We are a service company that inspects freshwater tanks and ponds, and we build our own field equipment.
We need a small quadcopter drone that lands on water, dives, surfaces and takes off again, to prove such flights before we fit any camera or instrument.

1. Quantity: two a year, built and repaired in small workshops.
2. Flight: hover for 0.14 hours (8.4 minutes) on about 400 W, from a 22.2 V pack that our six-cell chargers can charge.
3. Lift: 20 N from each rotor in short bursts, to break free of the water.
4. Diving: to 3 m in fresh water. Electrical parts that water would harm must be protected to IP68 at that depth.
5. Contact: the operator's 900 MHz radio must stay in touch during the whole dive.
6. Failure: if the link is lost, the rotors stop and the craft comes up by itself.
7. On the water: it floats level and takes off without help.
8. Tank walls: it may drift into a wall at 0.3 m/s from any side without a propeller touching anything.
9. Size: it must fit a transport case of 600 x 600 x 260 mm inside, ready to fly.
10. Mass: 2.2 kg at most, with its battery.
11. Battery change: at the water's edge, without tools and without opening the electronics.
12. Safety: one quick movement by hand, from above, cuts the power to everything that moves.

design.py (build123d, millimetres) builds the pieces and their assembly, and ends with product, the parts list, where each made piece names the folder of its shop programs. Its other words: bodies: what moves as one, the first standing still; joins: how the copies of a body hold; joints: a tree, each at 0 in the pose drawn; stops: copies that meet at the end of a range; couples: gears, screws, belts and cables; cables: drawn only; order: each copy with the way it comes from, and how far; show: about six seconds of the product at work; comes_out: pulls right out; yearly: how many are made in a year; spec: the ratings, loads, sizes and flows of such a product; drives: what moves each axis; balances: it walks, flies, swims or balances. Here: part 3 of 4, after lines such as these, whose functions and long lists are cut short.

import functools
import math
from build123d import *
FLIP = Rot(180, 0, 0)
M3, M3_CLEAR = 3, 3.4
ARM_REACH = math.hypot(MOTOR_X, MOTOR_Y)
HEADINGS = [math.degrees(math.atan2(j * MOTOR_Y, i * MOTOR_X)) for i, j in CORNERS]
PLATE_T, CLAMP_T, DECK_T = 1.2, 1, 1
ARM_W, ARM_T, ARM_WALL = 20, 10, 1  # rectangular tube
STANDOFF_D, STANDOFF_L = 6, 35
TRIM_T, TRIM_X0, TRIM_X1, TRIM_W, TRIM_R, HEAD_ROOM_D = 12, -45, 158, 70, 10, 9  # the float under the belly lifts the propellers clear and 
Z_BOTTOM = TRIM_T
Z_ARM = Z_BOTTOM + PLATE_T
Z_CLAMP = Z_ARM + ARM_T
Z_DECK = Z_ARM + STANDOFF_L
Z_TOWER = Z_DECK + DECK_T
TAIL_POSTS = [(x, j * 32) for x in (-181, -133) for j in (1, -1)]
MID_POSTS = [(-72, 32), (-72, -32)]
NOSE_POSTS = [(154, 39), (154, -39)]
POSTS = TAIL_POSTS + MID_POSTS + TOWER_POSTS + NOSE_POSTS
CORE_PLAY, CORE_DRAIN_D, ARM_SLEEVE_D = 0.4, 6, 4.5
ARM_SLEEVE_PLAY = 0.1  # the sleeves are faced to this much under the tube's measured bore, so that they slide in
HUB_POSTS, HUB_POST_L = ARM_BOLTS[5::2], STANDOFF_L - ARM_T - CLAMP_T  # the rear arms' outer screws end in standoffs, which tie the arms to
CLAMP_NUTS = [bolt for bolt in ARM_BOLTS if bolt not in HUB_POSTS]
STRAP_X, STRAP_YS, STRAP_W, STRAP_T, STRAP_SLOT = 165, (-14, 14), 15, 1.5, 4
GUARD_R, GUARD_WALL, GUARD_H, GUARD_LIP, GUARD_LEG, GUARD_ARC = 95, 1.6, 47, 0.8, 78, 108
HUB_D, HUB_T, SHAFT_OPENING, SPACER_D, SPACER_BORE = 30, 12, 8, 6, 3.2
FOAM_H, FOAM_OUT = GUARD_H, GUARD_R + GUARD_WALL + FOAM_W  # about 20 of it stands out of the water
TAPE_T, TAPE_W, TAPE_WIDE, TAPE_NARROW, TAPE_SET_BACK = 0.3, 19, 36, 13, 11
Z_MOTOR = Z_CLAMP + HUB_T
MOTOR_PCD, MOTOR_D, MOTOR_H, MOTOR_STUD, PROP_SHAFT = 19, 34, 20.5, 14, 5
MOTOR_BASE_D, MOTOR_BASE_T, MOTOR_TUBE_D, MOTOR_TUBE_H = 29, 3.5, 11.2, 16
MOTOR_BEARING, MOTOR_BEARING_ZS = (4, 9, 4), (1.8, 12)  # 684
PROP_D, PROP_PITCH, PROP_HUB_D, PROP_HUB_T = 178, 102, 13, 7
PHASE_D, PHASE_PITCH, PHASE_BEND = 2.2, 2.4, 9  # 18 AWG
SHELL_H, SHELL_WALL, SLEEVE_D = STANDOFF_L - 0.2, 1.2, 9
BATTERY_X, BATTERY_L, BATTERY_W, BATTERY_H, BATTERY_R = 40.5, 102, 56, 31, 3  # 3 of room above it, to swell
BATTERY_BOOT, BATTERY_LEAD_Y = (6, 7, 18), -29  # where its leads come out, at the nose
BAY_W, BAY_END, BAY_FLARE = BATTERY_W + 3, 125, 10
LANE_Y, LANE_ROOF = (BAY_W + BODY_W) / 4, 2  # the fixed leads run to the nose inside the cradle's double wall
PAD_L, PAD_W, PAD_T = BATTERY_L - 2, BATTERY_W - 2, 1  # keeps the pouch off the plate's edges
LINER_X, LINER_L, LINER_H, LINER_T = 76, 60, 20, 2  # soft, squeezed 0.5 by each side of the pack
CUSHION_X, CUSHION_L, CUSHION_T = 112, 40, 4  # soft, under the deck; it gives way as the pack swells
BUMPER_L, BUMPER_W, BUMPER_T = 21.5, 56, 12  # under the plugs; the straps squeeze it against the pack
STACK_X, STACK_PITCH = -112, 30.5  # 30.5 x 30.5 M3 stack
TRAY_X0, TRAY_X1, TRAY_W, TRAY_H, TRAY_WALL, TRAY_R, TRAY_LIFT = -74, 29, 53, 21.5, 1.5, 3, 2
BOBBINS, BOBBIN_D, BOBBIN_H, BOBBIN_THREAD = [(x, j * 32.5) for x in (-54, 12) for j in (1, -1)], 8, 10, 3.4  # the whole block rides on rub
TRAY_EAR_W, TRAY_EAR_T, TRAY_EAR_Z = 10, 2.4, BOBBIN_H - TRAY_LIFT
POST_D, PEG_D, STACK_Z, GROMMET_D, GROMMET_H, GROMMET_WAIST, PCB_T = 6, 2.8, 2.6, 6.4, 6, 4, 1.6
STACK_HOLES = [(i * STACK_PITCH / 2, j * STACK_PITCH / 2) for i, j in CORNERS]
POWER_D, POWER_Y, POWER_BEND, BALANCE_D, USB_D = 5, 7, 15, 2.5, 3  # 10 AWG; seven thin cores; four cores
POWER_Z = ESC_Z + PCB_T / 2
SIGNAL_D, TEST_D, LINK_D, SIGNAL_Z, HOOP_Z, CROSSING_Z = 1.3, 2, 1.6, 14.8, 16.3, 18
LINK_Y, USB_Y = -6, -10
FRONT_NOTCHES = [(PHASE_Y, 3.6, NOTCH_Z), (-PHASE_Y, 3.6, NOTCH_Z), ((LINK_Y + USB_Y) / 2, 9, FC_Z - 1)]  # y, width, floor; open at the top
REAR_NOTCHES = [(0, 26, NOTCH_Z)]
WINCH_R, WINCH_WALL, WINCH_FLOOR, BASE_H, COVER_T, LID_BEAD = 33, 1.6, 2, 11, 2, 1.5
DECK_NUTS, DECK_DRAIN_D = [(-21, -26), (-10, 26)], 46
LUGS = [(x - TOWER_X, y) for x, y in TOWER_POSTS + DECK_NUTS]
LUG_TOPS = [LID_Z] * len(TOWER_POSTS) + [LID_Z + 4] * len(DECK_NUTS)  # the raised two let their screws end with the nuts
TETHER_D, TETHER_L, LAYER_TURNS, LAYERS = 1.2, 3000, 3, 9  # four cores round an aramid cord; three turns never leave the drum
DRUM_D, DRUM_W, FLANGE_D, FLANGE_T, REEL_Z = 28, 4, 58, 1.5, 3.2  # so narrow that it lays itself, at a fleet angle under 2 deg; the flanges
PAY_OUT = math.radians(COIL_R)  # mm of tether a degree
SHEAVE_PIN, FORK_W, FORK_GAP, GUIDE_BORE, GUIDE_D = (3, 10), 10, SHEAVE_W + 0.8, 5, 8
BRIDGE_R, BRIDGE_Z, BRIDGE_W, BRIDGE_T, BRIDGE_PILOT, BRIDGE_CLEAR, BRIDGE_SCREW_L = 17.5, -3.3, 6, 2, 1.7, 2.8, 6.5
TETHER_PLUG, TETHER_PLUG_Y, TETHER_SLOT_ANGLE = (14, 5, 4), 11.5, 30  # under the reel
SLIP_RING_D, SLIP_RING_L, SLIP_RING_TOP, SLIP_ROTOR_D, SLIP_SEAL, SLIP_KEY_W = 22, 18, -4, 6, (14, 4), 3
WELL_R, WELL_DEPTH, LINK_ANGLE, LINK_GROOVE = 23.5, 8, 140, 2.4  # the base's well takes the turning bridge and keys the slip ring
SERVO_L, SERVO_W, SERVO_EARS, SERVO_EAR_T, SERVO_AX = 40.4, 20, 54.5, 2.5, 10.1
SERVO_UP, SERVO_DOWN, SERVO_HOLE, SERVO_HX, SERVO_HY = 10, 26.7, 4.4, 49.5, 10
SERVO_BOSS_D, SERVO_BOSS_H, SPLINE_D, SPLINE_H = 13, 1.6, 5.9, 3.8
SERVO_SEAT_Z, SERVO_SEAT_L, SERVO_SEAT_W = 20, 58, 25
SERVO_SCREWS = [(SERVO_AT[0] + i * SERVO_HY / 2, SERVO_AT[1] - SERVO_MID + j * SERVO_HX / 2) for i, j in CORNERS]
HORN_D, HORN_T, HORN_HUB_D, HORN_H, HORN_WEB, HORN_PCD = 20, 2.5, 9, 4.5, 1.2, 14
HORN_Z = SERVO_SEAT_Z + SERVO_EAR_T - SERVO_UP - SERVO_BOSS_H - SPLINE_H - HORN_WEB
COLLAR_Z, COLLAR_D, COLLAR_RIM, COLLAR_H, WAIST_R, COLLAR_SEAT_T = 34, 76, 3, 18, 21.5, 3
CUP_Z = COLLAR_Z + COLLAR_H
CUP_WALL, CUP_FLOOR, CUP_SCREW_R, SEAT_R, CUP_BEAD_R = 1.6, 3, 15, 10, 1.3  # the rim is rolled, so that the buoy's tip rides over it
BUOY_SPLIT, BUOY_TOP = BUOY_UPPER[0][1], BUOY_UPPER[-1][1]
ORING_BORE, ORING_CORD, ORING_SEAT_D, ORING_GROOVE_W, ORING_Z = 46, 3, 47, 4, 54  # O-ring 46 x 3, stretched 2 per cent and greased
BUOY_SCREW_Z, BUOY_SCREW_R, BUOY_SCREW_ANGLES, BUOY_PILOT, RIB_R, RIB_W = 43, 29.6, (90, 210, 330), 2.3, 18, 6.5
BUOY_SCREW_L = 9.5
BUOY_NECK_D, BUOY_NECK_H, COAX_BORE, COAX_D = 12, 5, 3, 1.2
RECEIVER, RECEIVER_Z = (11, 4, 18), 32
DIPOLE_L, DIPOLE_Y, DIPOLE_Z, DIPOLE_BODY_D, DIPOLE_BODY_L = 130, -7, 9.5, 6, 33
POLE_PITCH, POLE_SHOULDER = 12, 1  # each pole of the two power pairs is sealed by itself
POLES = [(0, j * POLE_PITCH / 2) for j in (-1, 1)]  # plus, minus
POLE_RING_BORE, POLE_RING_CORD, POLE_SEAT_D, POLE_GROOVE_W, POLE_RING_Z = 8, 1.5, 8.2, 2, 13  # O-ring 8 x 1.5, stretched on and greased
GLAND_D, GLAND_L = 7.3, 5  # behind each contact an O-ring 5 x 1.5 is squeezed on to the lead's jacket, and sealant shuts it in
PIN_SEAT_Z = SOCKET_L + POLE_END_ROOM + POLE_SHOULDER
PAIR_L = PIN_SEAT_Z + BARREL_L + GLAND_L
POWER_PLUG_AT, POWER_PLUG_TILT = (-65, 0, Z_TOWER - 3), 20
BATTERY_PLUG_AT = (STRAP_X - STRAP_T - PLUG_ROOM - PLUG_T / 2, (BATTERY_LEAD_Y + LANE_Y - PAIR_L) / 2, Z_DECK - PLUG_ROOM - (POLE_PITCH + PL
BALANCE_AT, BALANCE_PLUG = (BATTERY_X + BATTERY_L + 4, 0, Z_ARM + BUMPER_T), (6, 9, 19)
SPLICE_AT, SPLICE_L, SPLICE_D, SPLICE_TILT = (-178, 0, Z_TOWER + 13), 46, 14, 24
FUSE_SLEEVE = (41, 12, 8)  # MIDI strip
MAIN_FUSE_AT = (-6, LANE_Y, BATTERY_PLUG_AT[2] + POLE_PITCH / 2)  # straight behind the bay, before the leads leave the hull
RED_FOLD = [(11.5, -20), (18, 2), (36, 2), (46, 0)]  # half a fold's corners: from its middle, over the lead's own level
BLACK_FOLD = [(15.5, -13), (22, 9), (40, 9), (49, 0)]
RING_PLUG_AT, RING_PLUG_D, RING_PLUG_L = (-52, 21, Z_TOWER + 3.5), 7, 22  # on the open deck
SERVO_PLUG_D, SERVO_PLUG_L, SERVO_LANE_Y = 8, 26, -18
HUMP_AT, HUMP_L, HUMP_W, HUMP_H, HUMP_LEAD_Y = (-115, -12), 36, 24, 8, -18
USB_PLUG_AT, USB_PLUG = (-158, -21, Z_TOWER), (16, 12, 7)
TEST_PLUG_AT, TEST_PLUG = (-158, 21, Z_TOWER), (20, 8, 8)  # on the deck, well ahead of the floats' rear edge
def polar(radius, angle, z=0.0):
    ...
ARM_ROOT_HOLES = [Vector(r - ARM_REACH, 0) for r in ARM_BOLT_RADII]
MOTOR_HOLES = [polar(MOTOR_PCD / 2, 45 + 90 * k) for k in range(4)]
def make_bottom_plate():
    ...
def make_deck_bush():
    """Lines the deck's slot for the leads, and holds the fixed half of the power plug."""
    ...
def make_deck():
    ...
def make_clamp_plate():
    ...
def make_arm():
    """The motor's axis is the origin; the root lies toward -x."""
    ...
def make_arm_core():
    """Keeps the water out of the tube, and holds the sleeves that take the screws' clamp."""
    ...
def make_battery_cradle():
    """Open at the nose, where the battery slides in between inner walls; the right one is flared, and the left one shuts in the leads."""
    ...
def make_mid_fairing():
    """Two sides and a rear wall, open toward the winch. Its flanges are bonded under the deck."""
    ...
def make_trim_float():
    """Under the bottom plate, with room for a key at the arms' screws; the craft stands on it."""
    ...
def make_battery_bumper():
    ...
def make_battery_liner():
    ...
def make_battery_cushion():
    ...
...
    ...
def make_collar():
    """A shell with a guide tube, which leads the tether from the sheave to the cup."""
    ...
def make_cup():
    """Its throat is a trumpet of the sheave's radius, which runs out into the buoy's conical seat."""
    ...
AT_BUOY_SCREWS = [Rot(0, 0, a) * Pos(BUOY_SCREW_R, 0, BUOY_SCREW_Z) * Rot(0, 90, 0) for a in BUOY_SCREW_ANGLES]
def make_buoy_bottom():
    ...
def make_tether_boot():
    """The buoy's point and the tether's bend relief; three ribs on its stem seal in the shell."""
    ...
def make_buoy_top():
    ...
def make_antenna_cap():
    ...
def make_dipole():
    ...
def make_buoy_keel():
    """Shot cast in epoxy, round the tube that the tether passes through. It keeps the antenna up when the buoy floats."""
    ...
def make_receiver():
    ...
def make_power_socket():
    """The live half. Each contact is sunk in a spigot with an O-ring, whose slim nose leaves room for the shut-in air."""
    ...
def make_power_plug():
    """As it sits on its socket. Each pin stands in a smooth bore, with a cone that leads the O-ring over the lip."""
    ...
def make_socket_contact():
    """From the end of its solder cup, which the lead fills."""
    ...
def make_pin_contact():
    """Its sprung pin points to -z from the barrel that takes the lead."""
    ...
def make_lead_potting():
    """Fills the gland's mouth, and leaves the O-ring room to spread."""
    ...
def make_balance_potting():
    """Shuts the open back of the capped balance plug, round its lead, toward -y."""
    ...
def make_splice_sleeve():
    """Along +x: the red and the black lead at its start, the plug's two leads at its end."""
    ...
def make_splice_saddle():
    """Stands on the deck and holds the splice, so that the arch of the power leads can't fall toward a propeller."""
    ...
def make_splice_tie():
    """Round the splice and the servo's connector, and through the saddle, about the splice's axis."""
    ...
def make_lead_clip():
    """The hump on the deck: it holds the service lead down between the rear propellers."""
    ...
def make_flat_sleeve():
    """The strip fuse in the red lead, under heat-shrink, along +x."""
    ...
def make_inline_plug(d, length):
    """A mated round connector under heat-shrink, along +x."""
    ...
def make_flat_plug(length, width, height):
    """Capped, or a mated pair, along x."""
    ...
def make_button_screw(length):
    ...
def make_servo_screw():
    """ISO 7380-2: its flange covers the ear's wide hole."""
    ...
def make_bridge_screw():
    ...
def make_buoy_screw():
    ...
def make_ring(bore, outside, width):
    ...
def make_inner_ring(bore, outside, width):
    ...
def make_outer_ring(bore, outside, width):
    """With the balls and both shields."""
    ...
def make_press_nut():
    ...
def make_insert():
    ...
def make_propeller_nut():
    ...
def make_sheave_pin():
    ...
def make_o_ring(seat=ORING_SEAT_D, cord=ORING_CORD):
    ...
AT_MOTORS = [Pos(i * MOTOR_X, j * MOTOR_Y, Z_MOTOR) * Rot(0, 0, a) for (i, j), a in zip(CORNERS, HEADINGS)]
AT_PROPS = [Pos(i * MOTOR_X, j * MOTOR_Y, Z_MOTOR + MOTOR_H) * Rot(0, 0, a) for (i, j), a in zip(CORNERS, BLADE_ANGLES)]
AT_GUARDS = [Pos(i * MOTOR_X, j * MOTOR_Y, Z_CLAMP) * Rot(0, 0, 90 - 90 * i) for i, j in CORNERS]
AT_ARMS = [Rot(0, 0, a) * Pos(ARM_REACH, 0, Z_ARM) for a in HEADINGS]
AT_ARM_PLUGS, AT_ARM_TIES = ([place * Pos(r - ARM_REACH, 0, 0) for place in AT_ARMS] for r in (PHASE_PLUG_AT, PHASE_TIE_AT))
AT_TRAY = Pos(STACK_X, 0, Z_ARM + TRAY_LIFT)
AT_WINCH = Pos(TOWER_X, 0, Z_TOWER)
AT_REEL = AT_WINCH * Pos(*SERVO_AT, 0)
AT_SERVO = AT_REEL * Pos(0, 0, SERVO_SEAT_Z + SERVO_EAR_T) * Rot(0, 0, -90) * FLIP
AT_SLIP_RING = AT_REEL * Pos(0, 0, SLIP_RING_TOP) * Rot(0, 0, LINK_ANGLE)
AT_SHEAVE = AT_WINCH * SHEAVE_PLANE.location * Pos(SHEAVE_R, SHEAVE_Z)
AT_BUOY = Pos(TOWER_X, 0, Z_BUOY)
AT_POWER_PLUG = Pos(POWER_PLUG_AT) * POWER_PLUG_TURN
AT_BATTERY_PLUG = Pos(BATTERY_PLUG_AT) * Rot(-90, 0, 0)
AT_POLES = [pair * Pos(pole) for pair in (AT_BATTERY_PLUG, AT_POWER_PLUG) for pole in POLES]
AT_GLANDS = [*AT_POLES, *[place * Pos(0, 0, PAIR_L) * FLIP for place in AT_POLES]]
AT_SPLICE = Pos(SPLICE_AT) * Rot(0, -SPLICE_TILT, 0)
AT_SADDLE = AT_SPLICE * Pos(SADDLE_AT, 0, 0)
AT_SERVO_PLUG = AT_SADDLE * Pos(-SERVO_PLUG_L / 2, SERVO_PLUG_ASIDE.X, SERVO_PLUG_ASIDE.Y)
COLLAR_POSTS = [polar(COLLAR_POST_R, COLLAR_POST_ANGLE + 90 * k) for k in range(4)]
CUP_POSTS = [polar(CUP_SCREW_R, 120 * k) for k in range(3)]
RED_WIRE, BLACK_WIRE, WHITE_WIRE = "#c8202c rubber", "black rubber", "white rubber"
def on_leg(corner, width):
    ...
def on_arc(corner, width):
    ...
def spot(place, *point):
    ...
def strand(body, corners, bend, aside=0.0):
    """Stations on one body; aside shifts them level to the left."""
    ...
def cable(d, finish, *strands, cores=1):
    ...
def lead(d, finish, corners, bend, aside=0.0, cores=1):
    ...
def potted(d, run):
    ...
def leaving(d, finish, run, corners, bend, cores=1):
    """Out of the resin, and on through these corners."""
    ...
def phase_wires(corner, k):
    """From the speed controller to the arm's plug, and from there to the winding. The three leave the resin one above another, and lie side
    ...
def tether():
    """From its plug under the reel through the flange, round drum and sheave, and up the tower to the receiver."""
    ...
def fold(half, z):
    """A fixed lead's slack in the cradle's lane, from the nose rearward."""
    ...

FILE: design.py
def power_leads():
    """From the pack by the nose plug, the fuse, the deck plug and the splice to the speed controller."""
    nose, deck, splice = (functools.partial(spot, place) for place in (AT_BATTERY_PLUG, AT_POWER_PLUG, AT_SPLICE))
    fuse, length, pole = Vector(MAIN_FUSE_AT), FUSE_SLEEVE[0], POLE_PITCH / 2
    socket_cup, pin_cup = GLAND_L, PAIR_L - GLAND_L
    red_z, black_z, tray_z = nose(0, -pole, 0).Z, nose(0, pole, 0).Z, spot(AT_TRAY, 0, 0, POWER_Z).Z
    plug_x, red_up, black_up = BATTERY_PLUG_AT[0], deck(0, -pole, -11.5), deck(0, pole, (black_z - POWER_PLUG_AT[2]) / math.cos(math.radians(POWER_PLUG_TILT)))
    runs = [
        *[(colour, [(BATTERY_X + BATTERY_L - 1.5, BATTERY_LEAD_Y, z), (plug_x, BATTERY_LEAD_Y, z), (plug_x, BATTERY_PLUG_AT[1] + socket_cup, z)]) for colour, z in ((RED_WIRE, red_z), (BLACK_WIRE, black_z))],
        (RED_WIRE, [nose(0, -pole, pin_cup), (plug_x, LANE_Y, red_z), *fold(RED_FOLD, red_z), fuse + (length, 0, 0)]),
        (RED_WIRE, [fuse, fuse - (9, 0, 0), (-38, pole, red_up.Z), red_up, deck(0, -pole, socket_cup)]),
        (BLACK_WIRE, [nose(0, pole, pin_cup), (plug_x, LANE_Y, black_z), *fold(BLACK_FOLD, black_z), (fuse.X, LANE_Y, black_z), (-36, -pole, black_z), black_up, deck(0, pole, socket_cup)]),
    ]
    return [
        *[lead(POWER_D, colour, corners, POWER_BEND) for colour, corners in runs],
        *[lead(POWER_D, BLACK_WIRE, [deck(0, -y, pin_cup), deck(0, -y, 51), (-113, y, Z_TOWER + 49), *[splice(x, math.copysign(POWER_D / 2, y), 0) for x in (SPLICE_L + 9, SPLICE_L / 2)]], 22) for y in (pole, -pole)],
        leaving(POWER_D, RED_WIRE, POWER_RUNS[0], [(-204, POWER_Y, tray_z), splice(-28, POWER_D / 2, 0), splice(SPLICE_L / 2, POWER_D / 2, 0)], POWER_BEND),
        leaving(POWER_D, BLACK_WIRE, POWER_RUNS[1], [(-204, -POWER_Y, tray_z), splice(-28, -POWER_D / 2, 0), splice(SPLICE_L / 2, -POWER_D / 2, 0)], POWER_BEND),
    ]

def harness():
    reel, buoy, plug = (functools.partial(spot, place) for place in (AT_REEL, AT_BUOY, AT_SERVO_PLUG))
    ring, usb, test = (Vector(at) for at in (RING_PLUG_AT, USB_PLUG_AT, TEST_PLUG_AT))
    signal_z, test_z, link_z = (spot(AT_TRAY, *run[-1]).Z for run in (SERVO_RUNS[0], TEST_RUNS[0], LINK_RUN))
    outlet = spot(AT_SERVO, SERVO_AX + 1.5, 0, 4 - SERVO_DOWN)
    over_deck = [(x, y, Z_TOWER + z) for x, y, z in ((-20, -28, 34), (-52, -22, 22), (-92, -18, 22), (-130, -13, 34))]
    servo_lead = [outlet, outlet + (0, -8, 0), *over_deck, plug(SERVO_PLUG_L + 8, 0, 0), plug(SERVO_PLUG_L, 0, 0)]
    balance_lead = [(x, y, BATTERY_PLUG_AT[2]) for x, y in ((BATTERY_X + BATTERY_L, -24), (BALANCE_AT[0], -19), (BALANCE_AT[0], BALANCE_AT[1] - BALANCE_PLUG[1] / 2))]
    link_lead = [(-77, LINK_Y, link_z), (-66, 9.8, link_z), (-42, 9.8, link_z), (-42, 9.8, ring.Z), (-58, 9.8, ring.Z), ring - (6, 0, 0), ring]
    usb_lead = [(-70, USB_Y, link_z), (-39, -9.3, link_z), (-39, -9.3, Z_TOWER + 10), (-62, HUMP_LEAD_Y, Z_TOWER + 4), *[(x, HUMP_LEAD_Y, Z_TOWER + USB_D / 2) for x in (-85, -137)],
                *[usb + (USB_PLUG[0] / 2 + x, 0, USB_PLUG[2] / 2) for x in (4, 0)]]
    foot_z, groove_z, plug_z = SLIP_RING_TOP - SLIP_RING_L + 3, LINK_GROOVE / 2, REEL_Z - TETHER_PLUG[2] / 2
    stator_lead = [*[reel(polar(r, LINK_ANGLE, z)) for r, z in ((SLIP_RING_D / 2, foot_z), (WELL_R + 2, foot_z), (WELL_R + 2, groove_z), (WINCH_R + 3, groove_z))], *[ring + (RING_PLUG_L + x, 0, 0) for x in (5, 0)]]
    rotor_lead = [reel(0, 0, BRIDGE_Z + BRIDGE_T), reel(-4, 0, plug_z), reel(-12, 0, plug_z), reel(-12, TETHER_PLUG_Y, plug_z), reel(-TETHER_PLUG[0] / 2, TETHER_PLUG_Y, plug_z)]
    slack = [(RIB_R - 2, 62), (-20, 66), (-20, 78), (18, 80), (18, 92), (0, 96)]  # lets the buoy be opened
    coaxial = [buoy(0, y, z) for y, z in ((RIB_R - 2, RECEIVER_Z + RECEIVER[2]), *slack, (0, BUOY_TOP + DIPOLE_Z), (DIPOLE_Y + DIPOLE_BODY_D / 2, BUOY_TOP + DIPOLE_Z))]
    servo_colours = (RED_WIRE, BLACK_WIRE, WHITE_WIRE)
    return [
        *[wire for corner in range(4) for k in range(3) for wire in phase_wires(corner, k)],
        *power_leads(),
        lead(BALANCE_D, BLACK_WIRE, balance_lead, 12, cores=7),
        *[cable(SIGNAL_D, colour, potted(SIGNAL_D, run)) for colour, run in zip((RED_WIRE, BLACK_WIRE, WHITE_WIRE, BLACK_WIRE), FEED_RUNS + BUS_RUNS)],
        cable(SIGNAL_D, BLACK_WIRE, potted(SIGNAL_D, SENSOR_RUN), cores=4),
        cable(1, WHITE_WIRE, potted(1, STACK_RUN), cores=8),
        *[leaving(SIGNAL_D, colour, run, [(-193, run[-1][1], signal_z), (-202, SERVO_LANE_Y + y, signal_z), (-214, SERVO_LANE_Y + y, signal_z), plug(-40, y, 0), plug(0, y, 0)], 9)
          for colour, run, y in zip(servo_colours, SERVO_RUNS, (-SIGNAL_D, 0, SIGNAL_D))],
        *[lead(SIGNAL_D, colour, [Vector(p) + (0, 0, SIGNAL_D * k) for p in servo_lead], 30) for k, colour in zip((1, -1, 0), servo_colours)],
        *[leaving(TEST_D, colour, run, [(-197 + 1.2 * k, run[-1][1], test_z), (-197 + 1.2 * k, test.Y, test.Z + TEST_PLUG[2] / 2 - 1.2 * k),
                                        test + (-TEST_PLUG[0] / 2, 0, TEST_PLUG[2] / 2 - 1.2 * k)], PLIANT * TEST_D)
          for k, colour, run in zip((1, -1), (RED_WIRE, BLACK_WIRE), TEST_RUNS)],
        leaving(USB_D, BLACK_WIRE, USB_RUN, usb_lead, PLIANT * USB_D, cores=4),
        leaving(LINK_D, BLACK_WIRE, LINK_RUN, link_lead, PLIANT * LINK_D, cores=4),
        lead(LINK_D, BLACK_WIRE, stator_lead, PLIANT * LINK_D, cores=4),
        cable(TETHER_D, BLACK_WIRE, strand("reel", rotor_lead, PLIANT * TETHER_D), cores=4),
        tether(),
        cable(COAX_D, BLACK_WIRE, strand("buoy", coaxial, 5), cores=2),
    ]


if __name__ == "__main__":
    arm, core, orange, black, foam = make_arm(), make_arm_core(), make_orange_guard(), make_black_guard(), make_float()
    base, stator, windings, bell, magnets, clip = make_motor_base(), make_motor_stator(), make_motor_windings(), make_motor_bell(), make_motor_magnets(), make_motor_clip()
    motor_inner, motor_outer = make_inner_ring(*MOTOR_BEARING), make_outer_ring(*MOTOR_BEARING)
    clockwise, anticlockwise, propeller_nut = make_propeller(-1), make_propeller(1), make_propeller_nut()
    button4, button5, button8, button14, button20, button25 = (make_button_screw(length) for length in (4, 5, 8, 14, 20, 25))
    standoff, press_nut, insert, grommet = make_ring(M3, STANDOFF_D, STANDOFF_L), make_press_nut(), make_insert(), make_grommet()
    hub_standoff = make_ring(M3, STANDOFF_D, HUB_POST_L)
    leg_tape, arc_tape, phase_plug = make_leg_tape(), make_arc_tape(), make_phase_plug()
    plug_tie, lead_tie = make_cable_tie(), make_cable_tie(4 * PHASE_PITCH, PHASE_PITCH)
    liner, strap, bobbin, flat_sleeve = make_battery_liner(), make_battery_strap(), make_bobbin(), make_flat_sleeve()
    spacer, arm_sleeve = make_ring(SPACER_BORE, SPACER_D, HUB_T), make_ring(SPACER_BORE, ARM_SLEEVE_D, ARM_T - 2 * ARM_WALL - ARM_SLEEVE_PLAY)
    female, male, socket_contact, pin_contact = make_power_socket(), make_power_plug(), make_socket_contact(), make_pin_contact()
    pole_ring, lead_ring, lead_potting = make_o_ring(POLE_SEAT_D, POLE_RING_CORD), make_o_ring(POWER_D, POLE_RING_CORD), make_lead_potting()
    servo_screw, bridge_screw, buoy_screw = make_servo_screw(), make_bridge_screw(), make_buoy_screw()
    assembly = Compound(children=[
        Pos(0, 0, Z_BOTTOM) * make_bottom_plate(),  # Bottom plate-1
        *[place * arm for place in AT_ARMS],  # Arm
        *[place * Pos(0, 0, ARM_WALL) * core for place in AT_ARMS],  # Arm core
        *[place * Pos(hole.X, hole.Y, ARM_WALL) * arm_sleeve for place in AT_ARMS for hole in ARM_ROOT_HOLES + MOTOR_HOLES],  # Arm sleeve
        Pos(0, 0, Z_CLAMP) * make_clamp_plate(),  # Clamp plate-1
        *[Pos(x, y, Z_CLAMP + CLAMP_T) * press_nut for x, y in CLAMP_NUTS],  # Press nut
        *[Pos(x, y, Z_BOTTOM) * FLIP * button14 for x, y in CLAMP_NUTS],  # Arm screw
        *[Pos(x, y, Z_CLAMP + CLAMP_T) * hub_standoff for x, y in HUB_POSTS],  # Hub standoff
        *[Pos(x, y, Z_BOTTOM) * FLIP * button20 for x, y in HUB_POSTS],  # Hub screw
        *[Pos(x, y, Z_ARM) * standoff for x, y in POSTS],  # Standoff
        *[Pos(x, y, Z_BOTTOM) * FLIP * button8 for x, y in POSTS],  # Bottom screw
        Pos(0, 0, Z_DECK) * make_deck(),  # Deck-1
        Pos(0, 0, Z_TOWER) * make_deck_bush(),  # Deck bush-1
        *[Pos(x, y, Z_DECK) * FLIP * press_nut for x, y in DECK_NUTS],  # Press nut
        *[Pos(x, y, Z_TOWER) * button8 for x, y in TAIL_POSTS + MID_POSTS + NOSE_POSTS + HUB_POSTS],  # Button screw
        *[place * orange for place in AT_GUARDS[::2]],  # Orange guard
        *[place * black for place in AT_GUARDS[1::2]],  # Black guard
        *[place * Pos(polar(MOTOR_PCD / 2, 45 + 90 * k, -HUB_T)) * spacer for place in AT_MOTORS for k in range(4)],  # Motor spacer
        *[place * Pos(0, 0, GUARD_H - FOAM_H / 2) * Rot(180 * (k % 2), 0, 0) * foam for k, place in enumerate(AT_GUARDS)],  # Float
        *[on_leg(k, TAPE_W) * leg_tape for k in (0, 2)],  # Leg tape
        on_leg(1, TAPE_NARROW) * make_leg_tape(TAPE_NARROW),  # Yellow tape-1
        on_leg(3, TAPE_WIDE) * make_leg_tape(TAPE_WIDE),  # Wide leg tape-1
        *[on_arc(k, TAPE_W) * arc_tape for k in (0, 2, 3)],  # Arc tape
        on_arc(1, TAPE_WIDE) * make_arc_tape(TAPE_WIDE),  # Wide arc tape-1
        *[place * base for place in AT_MOTORS],  # Motor base
        *[place * stator for place in AT_MOTORS],  # Motor stator
        *[place * windings for place in AT_MOTORS],  # Motor windings
        *[place * bell for place in AT_MOTORS],  # Motor bell
        *[place * magnets for place in AT_MOTORS],  # Motor magnets
        *[place * Pos(0, 0, MOTOR_BEARING_ZS[0] - 0.6) * clip for place in AT_MOTORS],  # Motor clip
        *[place * Pos(0, 0, z) * motor_inner for place in AT_MOTORS for z in MOTOR_BEARING_ZS],  # Motor bearing inner ring
        *[place * Pos(0, 0, z) * motor_outer for place in AT_MOTORS for z in MOTOR_BEARING_ZS],  # Motor bearing outer ring
        *[place * Pos(polar(MOTOR_PCD / 2, 45 + 90 * k, Z_ARM - Z_MOTOR)) * FLIP * button25 for place in AT_MOTORS for k in range(4)],  # Motor screw
        *[place * clockwise for place in AT_PROPS[::2]],  # Propeller CW
        *[place * anticlockwise for place in AT_PROPS[1::2]],  # Propeller CCW
        *[place * Pos(0, 0, PROP_HUB_T) * propeller_nut for place in AT_PROPS],  # Propeller nut
        *[place * Pos(0, 0, ARM_T) * phase_plug for place in AT_ARM_PLUGS],  # Phase plug
        *[place * plug_tie for place in AT_ARM_PLUGS],  # Plug tie
        *[place * lead_tie for place in AT_ARM_TIES],  # Lead tie
        Pos(0, 0, Z_DECK - SHELL_H) * make_mid_fairing(),  # Mid fairing-1
        Pos(0, 0, Z_BOTTOM - TRIM_T) * make_trim_float(),  # Trim float-1
        Pos(0, 0, Z_ARM) * make_battery_cradle(),  # Battery cradle-1
        Pos(BATTERY_X + BATTERY_L / 2, 0, Z_ARM) * make_grip_pad(),  # Grip pad-1
        *[Pos(LINER_X, j * BAY_W / 2, Z_ARM + SHELL_H / 2) * Rot(90 * j, 0, 0) * liner for j in (1, -1)],  # Battery liner
        Pos(CUSHION_X, 0, Z_DECK - CUSHION_T) * make_battery_cushion(),  # Battery cushion-1
        Pos(BATTERY_X, 0, Z_ARM + PAD_T) * make_battery(),  # Battery-1
        Pos(BATTERY_X + BATTERY_L + BUMPER_L / 2, 0, Z_ARM) * make_battery_bumper(),  # Battery bumper-1
        *[Pos(STRAP_X, y, Z_BOTTOM) * strap for y in STRAP_YS],  # Battery strap
        AT_TRAY * make_potting_tray(),  # Potting tray-1
        *[Pos(STACK_X + x, y, Z_ARM) * bobbin for x, y in BOBBINS],  # Rubber bobbin
        *[Pos(STACK_X + x, y, Z_BOTTOM) * FLIP * button4 for x, y in BOBBINS],  # Bobbin screw
        *[AT_TRAY * Pos(x, y, TRAY_EAR_Z + TRAY_EAR_T) * button5 for x, y in BOBBINS],  # Tray screw
        AT_TRAY * AT_ESC * make_speed_controller(),  # Speed controller-1
        AT_TRAY * AT_FC * make_flight_controller(),  # Flight controller-1
        *[AT_TRAY * AT_ESC * Pos(x, y, PCB_T / 2) * grommet for x, y in STACK_HOLES],  # Lower grommet
        *[AT_TRAY * AT_FC * Pos(x, y, PCB_T / 2) * grommet for x, y in STACK_HOLES],  # Upper grommet
        AT_TRAY * AT_CAPACITOR * make_bus_capacitor(),  # Bus capacitor-1
        AT_TRAY * AT_SENSOR * make_depth_sensor(),  # Depth sensor-1
        AT_TRAY * AT_BOARD * make_regulator_board(),  # Regulator board-1
        AT_TRAY * make_dam(TRAY_X1, 1, FRONT_NOTCHES),  # Front dam-1
        AT_TRAY * make_dam(TRAY_X0, -1, REAR_NOTCHES),  # Rear dam-1
        AT_TRAY * make_potting(),  # Potting-1
        AT_WINCH * make_winch_base(),  # Winch base-1
        AT_SLIP_RING * make_slip_ring_body(),  # Slip ring body-1
        AT_SLIP_RING * make_slip_ring_seal(),  # Slip ring seal-1
        AT_SLIP_RING * make_slip_ring_rotor(),  # Slip ring rotor-1
        AT_REEL * make_reel(),  # Reel-1
        AT_REEL * Pos(0, TETHER_PLUG_Y, REEL_Z - TETHER_PLUG[2]) * make_flat_plug(*TETHER_PLUG),  # Tether plug-1
        AT_REEL * Pos(0, 0, BRIDGE_Z) * make_slip_ring_bridge(),  # Slip ring bridge-1
        *[AT_REEL * Pos(i * BRIDGE_R, 0, BRIDGE_Z) * FLIP * bridge_screw for i in (1, -1)],  # Bridge screw
        AT_SHEAVE * make_sheave(),  # Sheave-1
        AT_SHEAVE * Pos(0, 0, -SHEAVE_PIN[1] / 2) * make_sheave_pin(),  # Sheave pin-1
        AT_WINCH * make_winch_cover(),  # Winch cover-1
        *[AT_WINCH * Pos(*lug, top) * button20 for lug, top in zip(LUGS, LUG_TOPS)],  # Winch screw
        *[AT_WINCH * Pos(x, y, SERVO_SEAT_Z) * insert for x, y in SERVO_SCREWS],  # Insert
        *[AT_WINCH * Pos(p.X, p.Y, z) * insert for places, z in ((COLLAR_POSTS, COLLAR_Z), (CUP_POSTS, CUP_Z)) for p in places],  # Insert
        AT_SERVO * make_servo_case(),  # Servo case-1
        AT_REEL * Pos(0, 0, SERVO_SEAT_Z + SERVO_EAR_T) * FLIP * make_servo_output(),  # Servo output-1
        AT_REEL * Pos(0, 0, HORN_Z) * make_servo_horn(),  # Servo horn-1
        AT_REEL * Pos(0, 0, HORN_Z) * FLIP * button5,  # Horn screw-1
        *[AT_REEL * Pos(polar(HORN_PCD / 2, 45 + 90 * k, REEL_Z)) * FLIP * button5 for k in range(4)],  # Horn screw
        *[AT_WINCH * Pos(x, y, SERVO_SEAT_Z + SERVO_EAR_T) * servo_screw for x, y in SERVO_SCREWS],  # Servo screw
        *[AT_WINCH * Pos(p.X, p.Y, z) * button8 for places, z in ((COLLAR_POSTS, COLLAR_Z + COLLAR_SEAT_T), (CUP_POSTS, CUP_Z + CUP_FLOOR)) for p in places],  # Button screw
        AT_WINCH * Pos(0, 0, COLLAR_Z) * make_collar(),  # Collar-1
        AT_WINCH * Pos(0, 0, CUP_Z) * make_cup(),  # Cup-1
        AT_BUOY * make_buoy_bottom(),  # Buoy bottom-1
        AT_BUOY * make_tether_boot(),  # Tether boot-1
        AT_BUOY * make_buoy_keel(),  # Buoy keel-1
        AT_BUOY * Pos(0, RIB_R, RECEIVER_Z) * make_receiver(),  # Receiver-1
        AT_BUOY * Pos(0, 0, ORING_Z) * make_o_ring(),  # Buoy O-ring-1
        AT_BUOY * make_buoy_top(),  # Buoy top-1
        AT_BUOY * Pos(0, 0, BUOY_TOP) * make_ring(COAX_D, COAX_BORE, BUOY_NECK_H),  # Neck potting-1
        *[AT_BUOY * place * buoy_screw for place in AT_BUOY_SCREWS],  # Buoy screw
        AT_BUOY * Pos(0, 0, BUOY_TOP) * make_antenna_cap(),  # Antenna cap-1
        AT_BUOY * Pos(0, DIPOLE_Y, BUOY_TOP + DIPOLE_Z) * make_dipole(),  # Dipole antenna-1
        AT_BATTERY_PLUG * female,  # Battery plug-1
        AT_BATTERY_PLUG * male,  # Nose plug-1
        AT_POWER_PLUG * female,  # Power socket-1
        AT_POWER_PLUG * male,  # Power plug-1
        *[place * Pos(0, 0, GLAND_L) * socket_contact for place in AT_POLES],  # Socket contact
        *[place * Pos(0, 0, PIN_SEAT_Z) * pin_contact for place in AT_POLES],  # Pin contact
        *[place * Pos(0, 0, POLE_RING_Z) * pole_ring for place in AT_POLES],  # Pole O-ring
        *[place * Pos(0, 0, GLAND_L - POLE_GROOVE_W / 2) * lead_ring for place in AT_GLANDS],  # Lead O-ring
        *[place * lead_potting for place in AT_GLANDS],  # Lead potting
        AT_SPLICE * make_splice_sleeve(),  # Splice sleeve-1
        Pos(AT_SADDLE.position.X, 0, Z_TOWER) * make_splice_saddle(),  # Splice saddle-1
        AT_SADDLE * make_splice_tie(),  # Splice tie-1
        Pos(MAIN_FUSE_AT) * Rot(90, 0, 0) * flat_sleeve,  # Main fuse-1
        Pos(*HUMP_AT, Z_TOWER) * make_lead_clip(),  # Lead clip-1
        Pos(USB_PLUG_AT) * make_flat_plug(*USB_PLUG),  # USB plug-1
        Pos(RING_PLUG_AT) * make_inline_plug(RING_PLUG_D, RING_PLUG_L),  # Slip ring connector-1
        AT_SERVO_PLUG * make_inline_plug(SERVO_PLUG_D, SERVO_PLUG_L),  # Servo connector-1
        Pos(BALANCE_AT) * make_flat_plug(*BALANCE_PLUG),  # Balance plug-1
        Pos(BALANCE_AT) * Pos(0, -BALANCE_PLUG[1] / 2, 0) * make_balance_potting(),  # Balance potting-1
        Pos(TEST_PLUG_AT) * make_flat_plug(*TEST_PLUG),  # Test plug-1
    ])


def copies(piece, first, last=None):
    return [f"{piece}-{k}" for k in range(first, (last or first) + 1)]


def made(folder, material, finish):
    return {"folder": folder, "material": material, "finish": finish}


def bought(name, material, finish, grams, **more):
    return {"bought": name, "material": material, "finish": finish, "grams": grams, **more}


def stainless(name):
    return {"bought": name, "material": "stainless steel 316", "finish": "stainless steel"}


def thread(male, d, pitch, start, end):
    return {"male": male, "d": d, "pitch": pitch, "from": list(start), "to": list(end)}


def put(pieces, way=(0, 0, 1), travel=40):
    return {"put": [pieces] if isinstance(pieces, str) else pieces, "from": list(way), "travel": travel}


def in_place(pieces, how):
    return {"put": pieces, "in_place": how}


def gland_steps(first, way):
    """The O-rings are slipped on to the leads before the contacts are soldered, and follow these in."""
    return [put(copies("Lead O-ring", first, first + 1), way), in_place(copies("Lead potting", first, first + 1), "poured")]


def socket_steps(shell, first, way):
    return [{"put": [shell]}, put(copies("Socket contact", first, first + 1), -way), *gland_steps(first, -way), put(copies("Pole O-ring", first, first + 1), way)]


def plug_steps(shell, first, way):
    """The pins' epoxy sets with the plug on a socket, which lines them up."""
    return [{"put": [shell]}, put(copies("Pin contact", first, first + 1), way), *gland_steps(first + len(AT_POLES), way)]


BELOW, POWER_PLUG_WAY, NOSE_PLUG_WAY = (0, 0, -1), Plane(AT_POWER_PLUG).z_dir, Plane(AT_BATTERY_PLUG).z_dir
POWER_PAIRS = [("Battery plug-1", "Nose plug-1"), ("Power socket-1", "Power plug-1")]
POLE_SOCKETS, POLE_PLUGS = ([shell for shell in shells for _ in POLES] for shells in zip(*POWER_PAIRS))
ROTORS = ["front left rotor", "front right rotor", "rear right rotor", "rear left rotor"]
GUARDS = ["Orange guard-1", "Black guard-1", "Orange guard-2", "Black guard-2"]
PROPELLERS = ["Propeller CW-1", "Propeller CCW-1", "Propeller CW-2", "Propeller CCW-2"]
TAPES = [["Leg tape-1", "Arc tape-1"], ["Yellow tape-1", "Wide arc tape-1"], ["Leg tape-2", "Arc tape-2"], ["Wide leg tape-1", "Arc tape-3"]]
TURNING = [[f"Motor bell-{n}", f"Motor magnets-{n}", f"Motor clip-{n}", *copies("Motor bearing inner ring", 2 * n - 1, 2 * n)] for n in range(1, 5)]
STANDING = [[f"Motor base-{n}", f"Motor stator-{n}", f"Motor windings-{n}", *copies("Motor bearing outer ring", 2 * n - 1, 2 * n)] for n in range(1, 5)]
MOTOR = "brushless outrunner motor 2806.5, 1300 KV, 25.2 V 38 A, shaft 5, four M3 on 19, stainless bearings, enamelled for wet running"
SERVO = "waterproof serial-bus servo standard 60 g, metal gears, two ball bearings, multi-turn 12-bit magnetic encoder, settable torque limit, 6 V 2.6 A, 1 N m, 60 rpm, IP68"
ESC = "4-in-1 reversing brushless speed controller 6S 4 x 45 A with current sensor and limiter, 30.5 x 30.5, on grommets"
FC = "flight controller with six-axis IMU and 5 V 2 A regulator, 30.5 x 30.5, on grommets"
SLIP_RING = "submersible slip ring 22 mm with ball bearings and lip seal, potted leads, 4 ways, 2 A, IP68"
BULLETS = "5 mm bullet contact pair, gold-plated, solder cups for 10 AWG, 90 A lasting and 180 A for 10 s"
TIE, SEALANT = "cable tie 2.5 x 100, nylon, 80 N", "marine polyurethane sealant"

CARBON, NYLON, BLUE = "#161618 plastic", "#1c1c1e plastic", "#1b3c94 plastic"
ORANGE, RUST, YELLOW, WHITE = "#f04a1c plastic", "#b85c38 plastic", "#f4c00c paint", "#f4e8de plastic"
WINCH_RANGE = round(TETHER_L / PAY_OUT)

product = {
    "name": "Air-water transition quadcopter drone with a winched antenna buoy",
    "yearly": 2,
    "balances": True,
    "pieces": {
        "Bottom plate": made("bottom_plate", "aluminium 5052-H32", "black anodised"),
        "Clamp plate": made("clamp_plate", "aluminium 5052-H32", "black anodised"),
        "Deck": made("deck", "aluminium 5052-H32", "black anodised"),
        "Arm": made("arm", "aluminium 6063-T6", "black anodised"),
        "Arm core": made("arm_core", "foam", NYLON),
        "Orange guard": made("orange_guard", "PETG", ORANGE),
        "Black guard": made("black_guard", "PETG", CARBON),
        "Float": made("float", "foam", WHITE),
        "Trim float": made("trim_float", "foam", NYLON),
        "Battery liner": made("battery_liner", "foam", NYLON),
        "Battery cushion": made("battery_cushion", "foam", NYLON),
        "Battery bumper": made("battery_bumper", "foam", NYLON),
        "Deck bush": made("deck_bush", "PA12", NYLON),
        "Lead clip": made("lead_clip", "PA12", NYLON),
        "Splice saddle": made("splice_saddle", "PA12", NYLON),
        "Mid fairing": made("mid_fairing", "PETG", RUST),
        "Battery cradle": made("battery_cradle", "PETG", RUST),
        "Grip pad": made("grip_pad", "rubber EPDM", "black rubber"),
        "Potting tray": made("potting_tray", "resin", NYLON),
        "Regulator board": made("regulator_board", "FR4", "green"),
        "Winch base": made("winch_base", "PA12", NYLON),
        "Winch cover": made("winch_cover", "PA12", NYLON),
        "Reel": made("reel", "PA12", NYLON),
        "Sheave": made("sheave", "acetal (POM)", NYLON),
        "Slip ring bridge": made("slip_ring_bridge", "PA12", NYLON),
        "Collar": made("collar", "PA12", NYLON),
        "Cup": made("cup", "PA12", NYLON),
        "Buoy bottom": made("buoy_bottom", "PETG", YELLOW),
        "Buoy top": made("buoy_top", "resin", YELLOW),
        "Antenna cap": made("antenna_cap", "PETG", "#f46a20 plastic"),
        "Battery plug": made("power_socket", "resin", "black plastic"),
        "Nose plug": made("power_plug", "resin", "black plastic"),
        "Power socket": made("power_socket", "resin", "black plastic"),
        "Power plug": made("power_plug", "resin", "#e89a28 plastic"),
        "Motor base": bought(MOTOR, "aluminium 7075", "black anodised", 5, threads=[thread(False, M3, 0.5, polar(MOTOR_PCD / 2, 45 + 90 * k), polar(MOTOR_PCD / 2, 45 + 90 * k, MOTOR_BASE_T)) for k in range(4)]),
        "Motor stator": bought(MOTOR, "electrical steel", "dark green paint", 11),
        "Motor windings": bought(MOTOR, "enamelled copper", "copper", 9),
        "Motor bell": bought(MOTOR, "aluminium and steel", "black anodised", 13, threads=[thread(True, PROP_SHAFT, 0.8, (0, 0, MOTOR_H), (0, 0, MOTOR_H + MOTOR_STUD))]),
        "Motor magnets": bought(MOTOR, "neodymium", "nickel", 7),
        "Motor clip": bought(MOTOR, "stainless steel", "stainless steel", 0.1),
        "Motor bearing inner ring": bought(MOTOR, "stainless steel", "stainless steel", 0.3),
        "Motor bearing outer ring": bought(MOTOR, "stainless steel", "stainless steel", 0.6),
        "Propeller CW": bought("propeller 7 x 4, three blades, clockwise, bore 5", "PC", "#3a3c3e plastic", 7),
        "Propeller CCW": bought("propeller 7 x 4, three blades, anticlockwise, bore 5", "PC", "#3a3c3e plastic", 7),
        "Propeller nut": stainless("ISO7040 M5"),
        "Servo case": bought(SERVO, "PA6-GF30", "black plastic", 58),
        "Servo output": bought(SERVO, "stainless steel", "stainless steel", 1.2, threads=[thread(False, M3, 0.5, (0, 0, SERVO_UP + SERVO_BOSS_H + SPLINE_H), (0, 0, SERVO_UP + SERVO_BOSS_H - 1))]),
        "Servo horn": bought("round servo horn 20 mm, 25 teeth, four M3 on 14", "aluminium", "black anodised", 2, threads=[thread(False, M3, 0.5, polar(HORN_PCD / 2, 45 + 90 * k), polar(HORN_PCD / 2, 45 + 90 * k, HORN_T)) for k in range(4)]),
        "Slip ring body": bought(SLIP_RING, "aluminium", "black anodised", 13),
        "Slip ring seal": bought(SLIP_RING, "rubber NBR", "black rubber", 0.6),
        "Slip ring rotor": bought(SLIP_RING, "stainless steel", "stainless steel", 3),
        "Sheave pin": stainless("ISO2338 3x10"),
        "Tether plug": bought("waterproof four-pole micro connector pair, keyed, 1 A", "TPU", "black plastic", 0.6),
        "Tether boot": bought("strain relief boot for a 1.2 mm cable, ribbed sealing stem for a 4 mm hole", "silicone", "black rubber", 0.5),
        "Battery": bought("lithium polymer battery 6S 22.2 V 2.9 Ah 64 Wh 60 C, sealed with liquid rubber", "coated pouch cells", "#303034 plastic", 395),
        "Battery strap": bought("hook-and-loop strap 15 x 120", "webbing", "black fabric", 1.8, flexible=True),
        "Speed controller": bought(ESC, "FR4", "black plastic", 14),
        "Flight controller": bought(FC, "FR4", "#b02020 plastic", 8),
        "Lower grommet": bought(ESC, "silicone", "yellow rubber", 0.15),
        "Upper grommet": bought(FC, "silicone", "yellow rubber", 0.15),
        "Bus capacitor": bought("low-ESR electrolytic capacitor 1000 uF 35 V, 10 x 20", "aluminium", "#202860 plastic", 3),
        "Depth sensor": bought("gel-filled pressure sensor module 2 bar, I2C, 5 V", "stainless steel", "stainless steel", 2),
        "Potting": bought("heat-conducting epoxy potting resin, 1.6 g/cm3", "epoxy resin", "black plastic", 121),
        "Buoy keel": bought("stainless steel shot 2 mm, cast in epoxy potting resin", "stainless shot in epoxy resin", "black plastic", 55),
        "Neck potting": bought("clear epoxy potting resin", "epoxy resin", "clear", 0.05),
        "Front dam": bought(SEALANT, "polyurethane rubber", "black rubber", 2),
        "Rear dam": bought(SEALANT, "polyurethane rubber", "black rubber", 1.6),
        "Rubber bobbin": bought("rubber buffer 8 x 10, tapped M3 at both ends, stainless, 40 Shore A", "rubber EPDM", "black rubber", 1.1,
                                threads=[thread(False, M3, 0.5, (0, 0, z), (0, 0, abs(z - BOBBIN_THREAD))) for z in (0, BOBBIN_H)]),
        "Receiver": bought("900 MHz radio receiver 5 V, sealed in shrink tube", "FR4", "#406048 plastic", 1.5),
        "Dipole antenna": bought("900 MHz T dipole antenna, 130 mm, U.FL lead", "TPU over wire", "black plastic", 3.5),
        "Buoy O-ring": {"bought": f"ORING {ORING_BORE}x{ORING_CORD}", "material": "rubber EPDM"},
        "Leg tape": bought("vinyl tape 19 mm, blue", "PVC", BLUE, 1.1, flexible=True),
        "Arc tape": bought("vinyl tape 19 mm, blue, on the arc", "PVC", BLUE, 1.1, flexible=True),
        "Wide leg tape": bought("vinyl tape 36 mm, blue", "PVC", BLUE, 2, flexible=True),
        "Wide arc tape": bought("vinyl tape 36 mm, blue, on the arc", "PVC", BLUE, 2, flexible=True),
        "Yellow tape": bought("vinyl tape 13 mm, yellow", "PVC", "#f0dc28 plastic", 0.7, flexible=True),
        "Phase plug": bought("three 3.5 mm bullet connector pairs, 60 A, in glue-lined heat-shrink", "polyolefin", "black plastic", 5),
        "Plug tie": bought(TIE, "pa66", "black plastic", 0.3, flexible=True),
        "Lead tie": bought(TIE, "pa66", "black plastic", 0.3, flexible=True),
        "Splice tie": bought("cable tie 2.5 x 150, nylon, 80 N", "pa66", "black plastic", 0.4, flexible=True),
        "Socket contact": bought(BULLETS, "brass", "gold", 1.4),
        "Pin contact": bought(BULLETS, "brass", "gold", 2.4),
        "Pole O-ring": {"bought": f"ORING {POLE_RING_BORE}x{POLE_RING_CORD}", "material": "rubber EPDM"},
        "Lead O-ring": {"bought": f"ORING {POWER_D}x{POLE_RING_CORD}", "material": "rubber EPDM"},
        "Lead potting": bought(SEALANT, "polyurethane rubber", "black rubber", 0.09),
        "Balance potting": bought(SEALANT, "polyurethane rubber", "black rubber", 0.7),
        "Splice sleeve": bought("crimp butt connector pair 10 AWG in glue-lined heat-shrink", "polyolefin", "#28282a plastic", 8),
        "Main fuse": bought("MIDI strip fuse 80 A 32 V, in glue-lined heat-shrink", "polyolefin", "black plastic", 7),
        "USB plug": bought("waterproof USB-C socket with sealing cap and hook-and-loop pad, on a four-core lead, IP68", "TPU", "black plastic", 2.5),
        "Slip ring connector": bought("waterproof four-pole connector pair, keyed, 2 A", "TPU", "black plastic", 2),
        "Servo connector": bought("waterproof three-pole connector pair, keyed, 3 A", "TPU", "black plastic", 2.5),
        "Balance plug": bought("JST-XH 7-pole balance plug with sealing cap", "TPU", "black plastic", 1.5),
        "Test plug": bought("waterproof two-pole plug with sealing cap and hook-and-loop pad, keyed", "TPU", "black plastic", 2),
        "Standoff": bought("aluminium round spacer M3 x 35, threaded, outside 6", "aluminium", "black anodised", 2.1, threads=[thread(False, M3, 0.5, (0, 0, 0), (0, 0, STANDOFF_L))]),
        "Hub standoff": bought("aluminium round spacer M3 x 24, threaded, outside 6", "aluminium", "black anodised", 1.4, threads=[thread(False, M3, 0.5, (0, 0, 0), (0, 0, HUB_POST_L))]),
        "Motor spacer": bought("aluminium round spacer M3 x 12, plain, outside 6", "aluminium", "black anodised", 0.66),
        "Arm sleeve": bought("aluminium round spacer M3 x 8, plain, outside 4.5, faced to suit the tube", "aluminium", "black anodised", 0.17),
        "Press nut": stainless("CLINCH M3"),
        "Insert": {"bought": "INSERT M3x4"},
        "Arm screw": stainless("ISO7380 M3x14 A4, nylon patch"),
        "Hub screw": stainless("ISO7380 M3x20 A4, nylon patch"),
        "Motor screw": stainless("ISO7380 M3x25 A4, nylon patch"),
        "Bottom screw": stainless("ISO7380 M3x8 A4, nylon patch"),
        "Bobbin screw": stainless("ISO7380 M3x4 A4, nylon patch"),
        "Tray screw": stainless("ISO7380 M3x5 A4, nylon patch"),
        "Button screw": stainless("ISO7380 M3x8 A4, nylon patch"),
        "Servo screw": bought("flanged button head screw M3 x 8 A4, flange 6.9, nylon patch", "stainless steel 316", "stainless steel", 0.7, threads=[thread(True, M3, 0.5, (0, 0, 0), (0, 0, -8))]),
        "Horn screw": stainless("ISO7380 M3x5 A4, nylon patch"),
        "Winch screw": stainless("ISO7380 M3x20 A4, nylon patch"),
        "Bridge screw": stainless("TAPPING 2.2x6.5"),
        "Buoy screw": bought("countersunk tapping screw ISO 7050 ST2.9 x 9.5 A4", "stainless steel 316", "stainless steel", 0.4, threads=[thread(True, 2.9, -1.1, (0, 0, -1.3), (0, 0, -BUOY_SCREW_L))]),
    },
    "bodies": {
        "frame": ["Bottom plate-1"],
        **{rotor: [*TURNING[k], PROPELLERS[k], f"Propeller nut-{k + 1}"] for k, rotor in enumerate(ROTORS)},
        "reel": ["Servo output-1", "Servo horn-1", "Reel-1", *copies("Horn screw", 1, 5), "Tether plug-1", "Slip ring bridge-1", "Slip ring rotor-1", *copies("Bridge screw", 1, 2)],
        "sheave": ["Sheave-1"],
        "buoy": ["Buoy bottom-1", "Tether boot-1", "Buoy keel-1", "Receiver-1", "Buoy O-ring-1", "Buoy top-1", "Neck potting-1", *copies("Buoy screw", 1, 3), "Antenna cap-1", "Dipole antenna-1"],
    },
    "joins": [
        *[[nut, "Clamp plate-1", "press"] for nut in copies("Press nut", 1, 6)],
        *[[nut, "Deck-1", "press"] for nut in copies("Press nut", 7, 8)],
        *[[insert, host, "press"] for host, first, last in (("Winch cover-1", 1, 8), ("Collar-1", 9, 11)) for insert in copies("Insert", first, last)],  # melted in
        *[[spacer, guard, "glue"] for k, guard in enumerate(GUARDS) for spacer in copies("Motor spacer", 4 * k + 1, 4 * k + 4)],
        *[[f"Float-{k + 1}", guard, "glue"] for k, guard in enumerate(GUARDS)],
        *[[tape, guard, "glue"] for tapes, guard in zip(TAPES, GUARDS) for tape in tapes],
        *[[f"Arm core-{n}", piece, "glue"] for n in range(1, 5) for piece in (f"Arm-{n}", *copies("Arm sleeve", 6 * n - 5, 6 * n))],
        *[[f"{tie}-{n}", f"{piece}-{n}", "tie"] for n in range(1, 5) for tie, piece in (("Plug tie", "Arm"), ("Plug tie", "Phase plug"), ("Lead tie", "Arm"))],
        *[["Splice tie-1", piece, "tie"] for piece in ("Splice sleeve-1", "Splice saddle-1", "Servo connector-1")],
        ["Grip pad-1", "Bottom plate-1", "glue"],
        *[[liner, "Battery cradle-1", "glue"] for liner in copies("Battery liner", 1, 2)],
        *[[strap, "Deck-1", "tie"] for strap in copies("Battery strap", 1, 2)],
        ["Trim float-1", "Bottom plate-1", "glue"],
        *[[piece, "Deck-1", "glue"] for piece in ("Mid fairing-1", "Battery cushion-1", "Deck bush-1", "Lead clip-1", "Splice saddle-1")],
        *[[plug, "Deck-1", "glue"] for plug in ("USB plug-1", "Test plug-1")],  # by their hook-and-loop pads
        ["Power socket-1", "Deck bush-1", "glue"],
        *[[f"{contact}-{n}", shell, "glue"] for contact, shells in (("Socket contact", POLE_SOCKETS), ("Pin contact", POLE_PLUGS)) for n, shell in enumerate(shells, 1)],  # epoxy, all round
        *[[f"Lead potting-{n}", shell, "glue"] for n, shell in enumerate(POLE_SOCKETS + POLE_PLUGS, 1)],
        ["Balance potting-1", "Balance plug-1", "glue"],  # from the mouth of the greased cap to the pack's rubber coat, which runs up the lead
        ["Battery bumper-1", "Battery-1", "glue"],
        *[[plug, "Battery bumper-1", "rests"] for plug in ("Battery plug-1", "Balance plug-1")],  # on their short leads, shut in by pack, deck and straps
        ["Bus capacitor-1", "Speed controller-1", "solder"],
        ["Depth sensor-1", "Potting tray-1", "glue"],
        *[[piece, "Potting tray-1", "glue"] for piece in ("Front dam-1", "Rear dam-1", "Potting-1")],
        ["Slip ring rotor-1", "Slip ring bridge-1", "glue"],
        ["Tether plug-1", "Reel-1", "glue"],
        ["Sheave pin-1", "Winch cover-1", "glue"],
        ["Tether boot-1", "Buoy bottom-1", "press"],
        ["Buoy keel-1", "Buoy bottom-1", "glue"],
        ["Neck potting-1", "Buoy top-1", "glue"],
        ["Receiver-1", "Buoy bottom-1", "glue"],
        ["Antenna cap-1", "Buoy top-1", "glue"],
        ["Dipole antenna-1", "Antenna cap-1", "glue"],
    ],
    "joints": [
        *[{"name": rotor, "type": "hinge", "on": "frame", "moves": rotor, "at": list(place.position), "axis": [0, 0, 1]} for rotor, place in zip(ROTORS, AT_MOTORS)],
        {"name": "winch", "type": "hinge", "on": "frame", "moves": "reel", "at": list(AT_REEL.position), "axis": [0, 0, -1], "range": [0, WINCH_RANGE]},  # counted by the servo's encoder from the buoy's seat
        {"name": "sheave", "type": "hinge", "on": "frame", "moves": "sheave", "at": list(AT_SHEAVE.position), "axis": list(-SHEAVE_PLANE.z_dir)},  # an idler, turned by the tether
        {"name": "buoy", "type": "slide", "on": "frame", "moves": "buoy", "at": list(AT_BUOY.position), "axis": [0, 0, 1], "range": [0, TETHER_L], "comes_out": True},  # out of its cup it floats free on the tether
    ],
    "stops": [{"joint": "buoy", "at": 0, "between": ["Buoy bottom-1", "Cup-1"]}],
    "couples": [
        {"follows": "buoy", "drive": "winch", "ratio": PAY_OUT, "cable": True},  # the mean of the drum's layers; the tether only pulls, and buoyancy draws it out
    ],
    "drives": [
        *[{"joint": rotor, "by": [f"Motor stator-{k + 1}", f"Motor magnets-{k + 1}"], "rated": 0.15, "peak": 0.28, "speed": 150000} for k, rotor in enumerate(ROTORS)],
        {"joint": "winch", "by": ["Servo case-1", "Servo output-1"], "rated": 0.35, "peak": 1, "speed": 360},
    ],
    # Rails
    #   22.2 V (25.2 full), 18 A in a hover: battery (174 A), sealed pair at the nose, sleeved 80 A fuse in the red lead, sealed pair on the deck, splice, speed controller and bus capacitor; all leads 10 AWG.
    #     The speed controller holds the sum to 80 A lasting and 152 A for 2 s, and each channel to 20 A under water; the plugs bear 90 A lasting and 180 A for 10 s, so the fuse opens only on a fault, and before them
    #   22.2 V, 1 A: speed controller's pads, red and black feed, regulator board; and by the flat stack lead to the flight controller
    #   6 V, 3 A: regulator board, three wires, servo connector, servo (2.6 A stalled, 0.9 A at its set limit). The regulator folds back on a short; its 2 A fuse opens only if the chip itself fails
    #   5 V, 2 A: flight controller; depth sensor by its four-core lead; receiver (0.1 A) by two of the tether's cores
    # Motors: one 45 A channel of the speed controller each (38 A peak), three phase wires and their bullet connectors; back-EMF gives the rotor's place, and there is no brake
    # Winch: the flight controller's serial port goes by the regulator board to the servo's white wire, and reads back its encoder and load. The torque limit is set to 0.35 N m (14 N on the tether).
    #   It winds in until the buoy seats and zeroes its count there; it pays out only as much as the depth sensor asks, and never past its range; it stands still if the link is lost
    # Sensors: inertial sensor on the flight controller; battery volts and amps by the stack lead; depth sensor on I2C
    # Radio: dipole, coaxial lead, receiver, the tether's other two cores, tether plug, slip ring, its connector, flight controller
    # Service: the USB lead is soldered to the flight controller, and ends in a capped socket on the deck
    # Tank test: a pair of leads works the potted boot button; it ends in a capped plug on the deck
    # Cells: the pack has no protection board; the charger balances it by its balance plug, and the flight controller watches its volts
    # Stop: the radio's arming switch or a lost link stops all four channels and the winch, and a dived craft floats up; a straight pull on the amber plug on the deck cuts every drive
    "cables": harness(),
    "order": [
        {"put": ["Bottom plate-1"]},
        *[step for n, heading in enumerate(HEADINGS, 1) for step in (
            {"group": f"core {n}", "steps": [{"put": [f"Arm core-{n}"]}, put(copies("Arm sleeve", 6 * n - 5, 6 * n))]},
            {"group": f"arm {n}", "steps": [{"put": [f"Arm-{n}"]}, put(f"@core {n}", polar(-1, heading), ARM_REACH)]},
            put(f"@arm {n}"),
        )],
        {"group": "clamp", "steps": [{"put": ["Clamp plate-1"]}, put(copies("Press nut", 1, 6))]},
        put("@clamp"),
        put(copies("Arm screw", 1, 6), BELOW),
        put(copies("Hub standoff", 1, 2)),
        put(copies("Hub screw", 1, 2), BELOW),
        put(copies("Standoff", 1, 10)),
        put(copies("Bottom screw", 1, 10), BELOW),
        *[step for k, guard in enumerate(GUARDS) for step in (
            {"group": f"guard {k + 1}", "steps": [{"put": [guard]}, put(copies("Motor spacer", 4 * k + 1, 4 * k + 4)), put(f"Float-{k + 1}", travel=60), in_place(TAPES[k], "wound")]},
            put(f"@guard {k + 1}", travel=60),
            put(STANDING[k] + TURNING[k], travel=60),
        )],
        put(copies("Motor screw", 1, 16), BELOW),
        {"group": "electronics", "steps": [
            {"put": ["Potting tray-1"]},
            {"put": ["Depth sensor-1"], "path": [[0, -4, 0], [0, 0, 40]]},
            put(["Speed controller-1", *copies("Lower grommet", 1, 4)]),
            put("Bus capacitor-1"),
            put(["Flight controller-1", *copies("Upper grommet", 1, 4)]),
            put("Regulator board-1"),  # the boards come with their leads soldered on, which drop into the notches
            in_place(["Front dam-1", "Rear dam-1"], "poured"),
            in_place(["Potting-1"], "poured"),
        ]},
        put(copies("Rubber bobbin", 1, 4)),
        put(copies("Bobbin screw", 1, 4), BELOW),
        put("@electronics"),
        put(copies("Tray screw", 1, 4)),
        put(copies("Phase plug", 1, 4), travel=60),
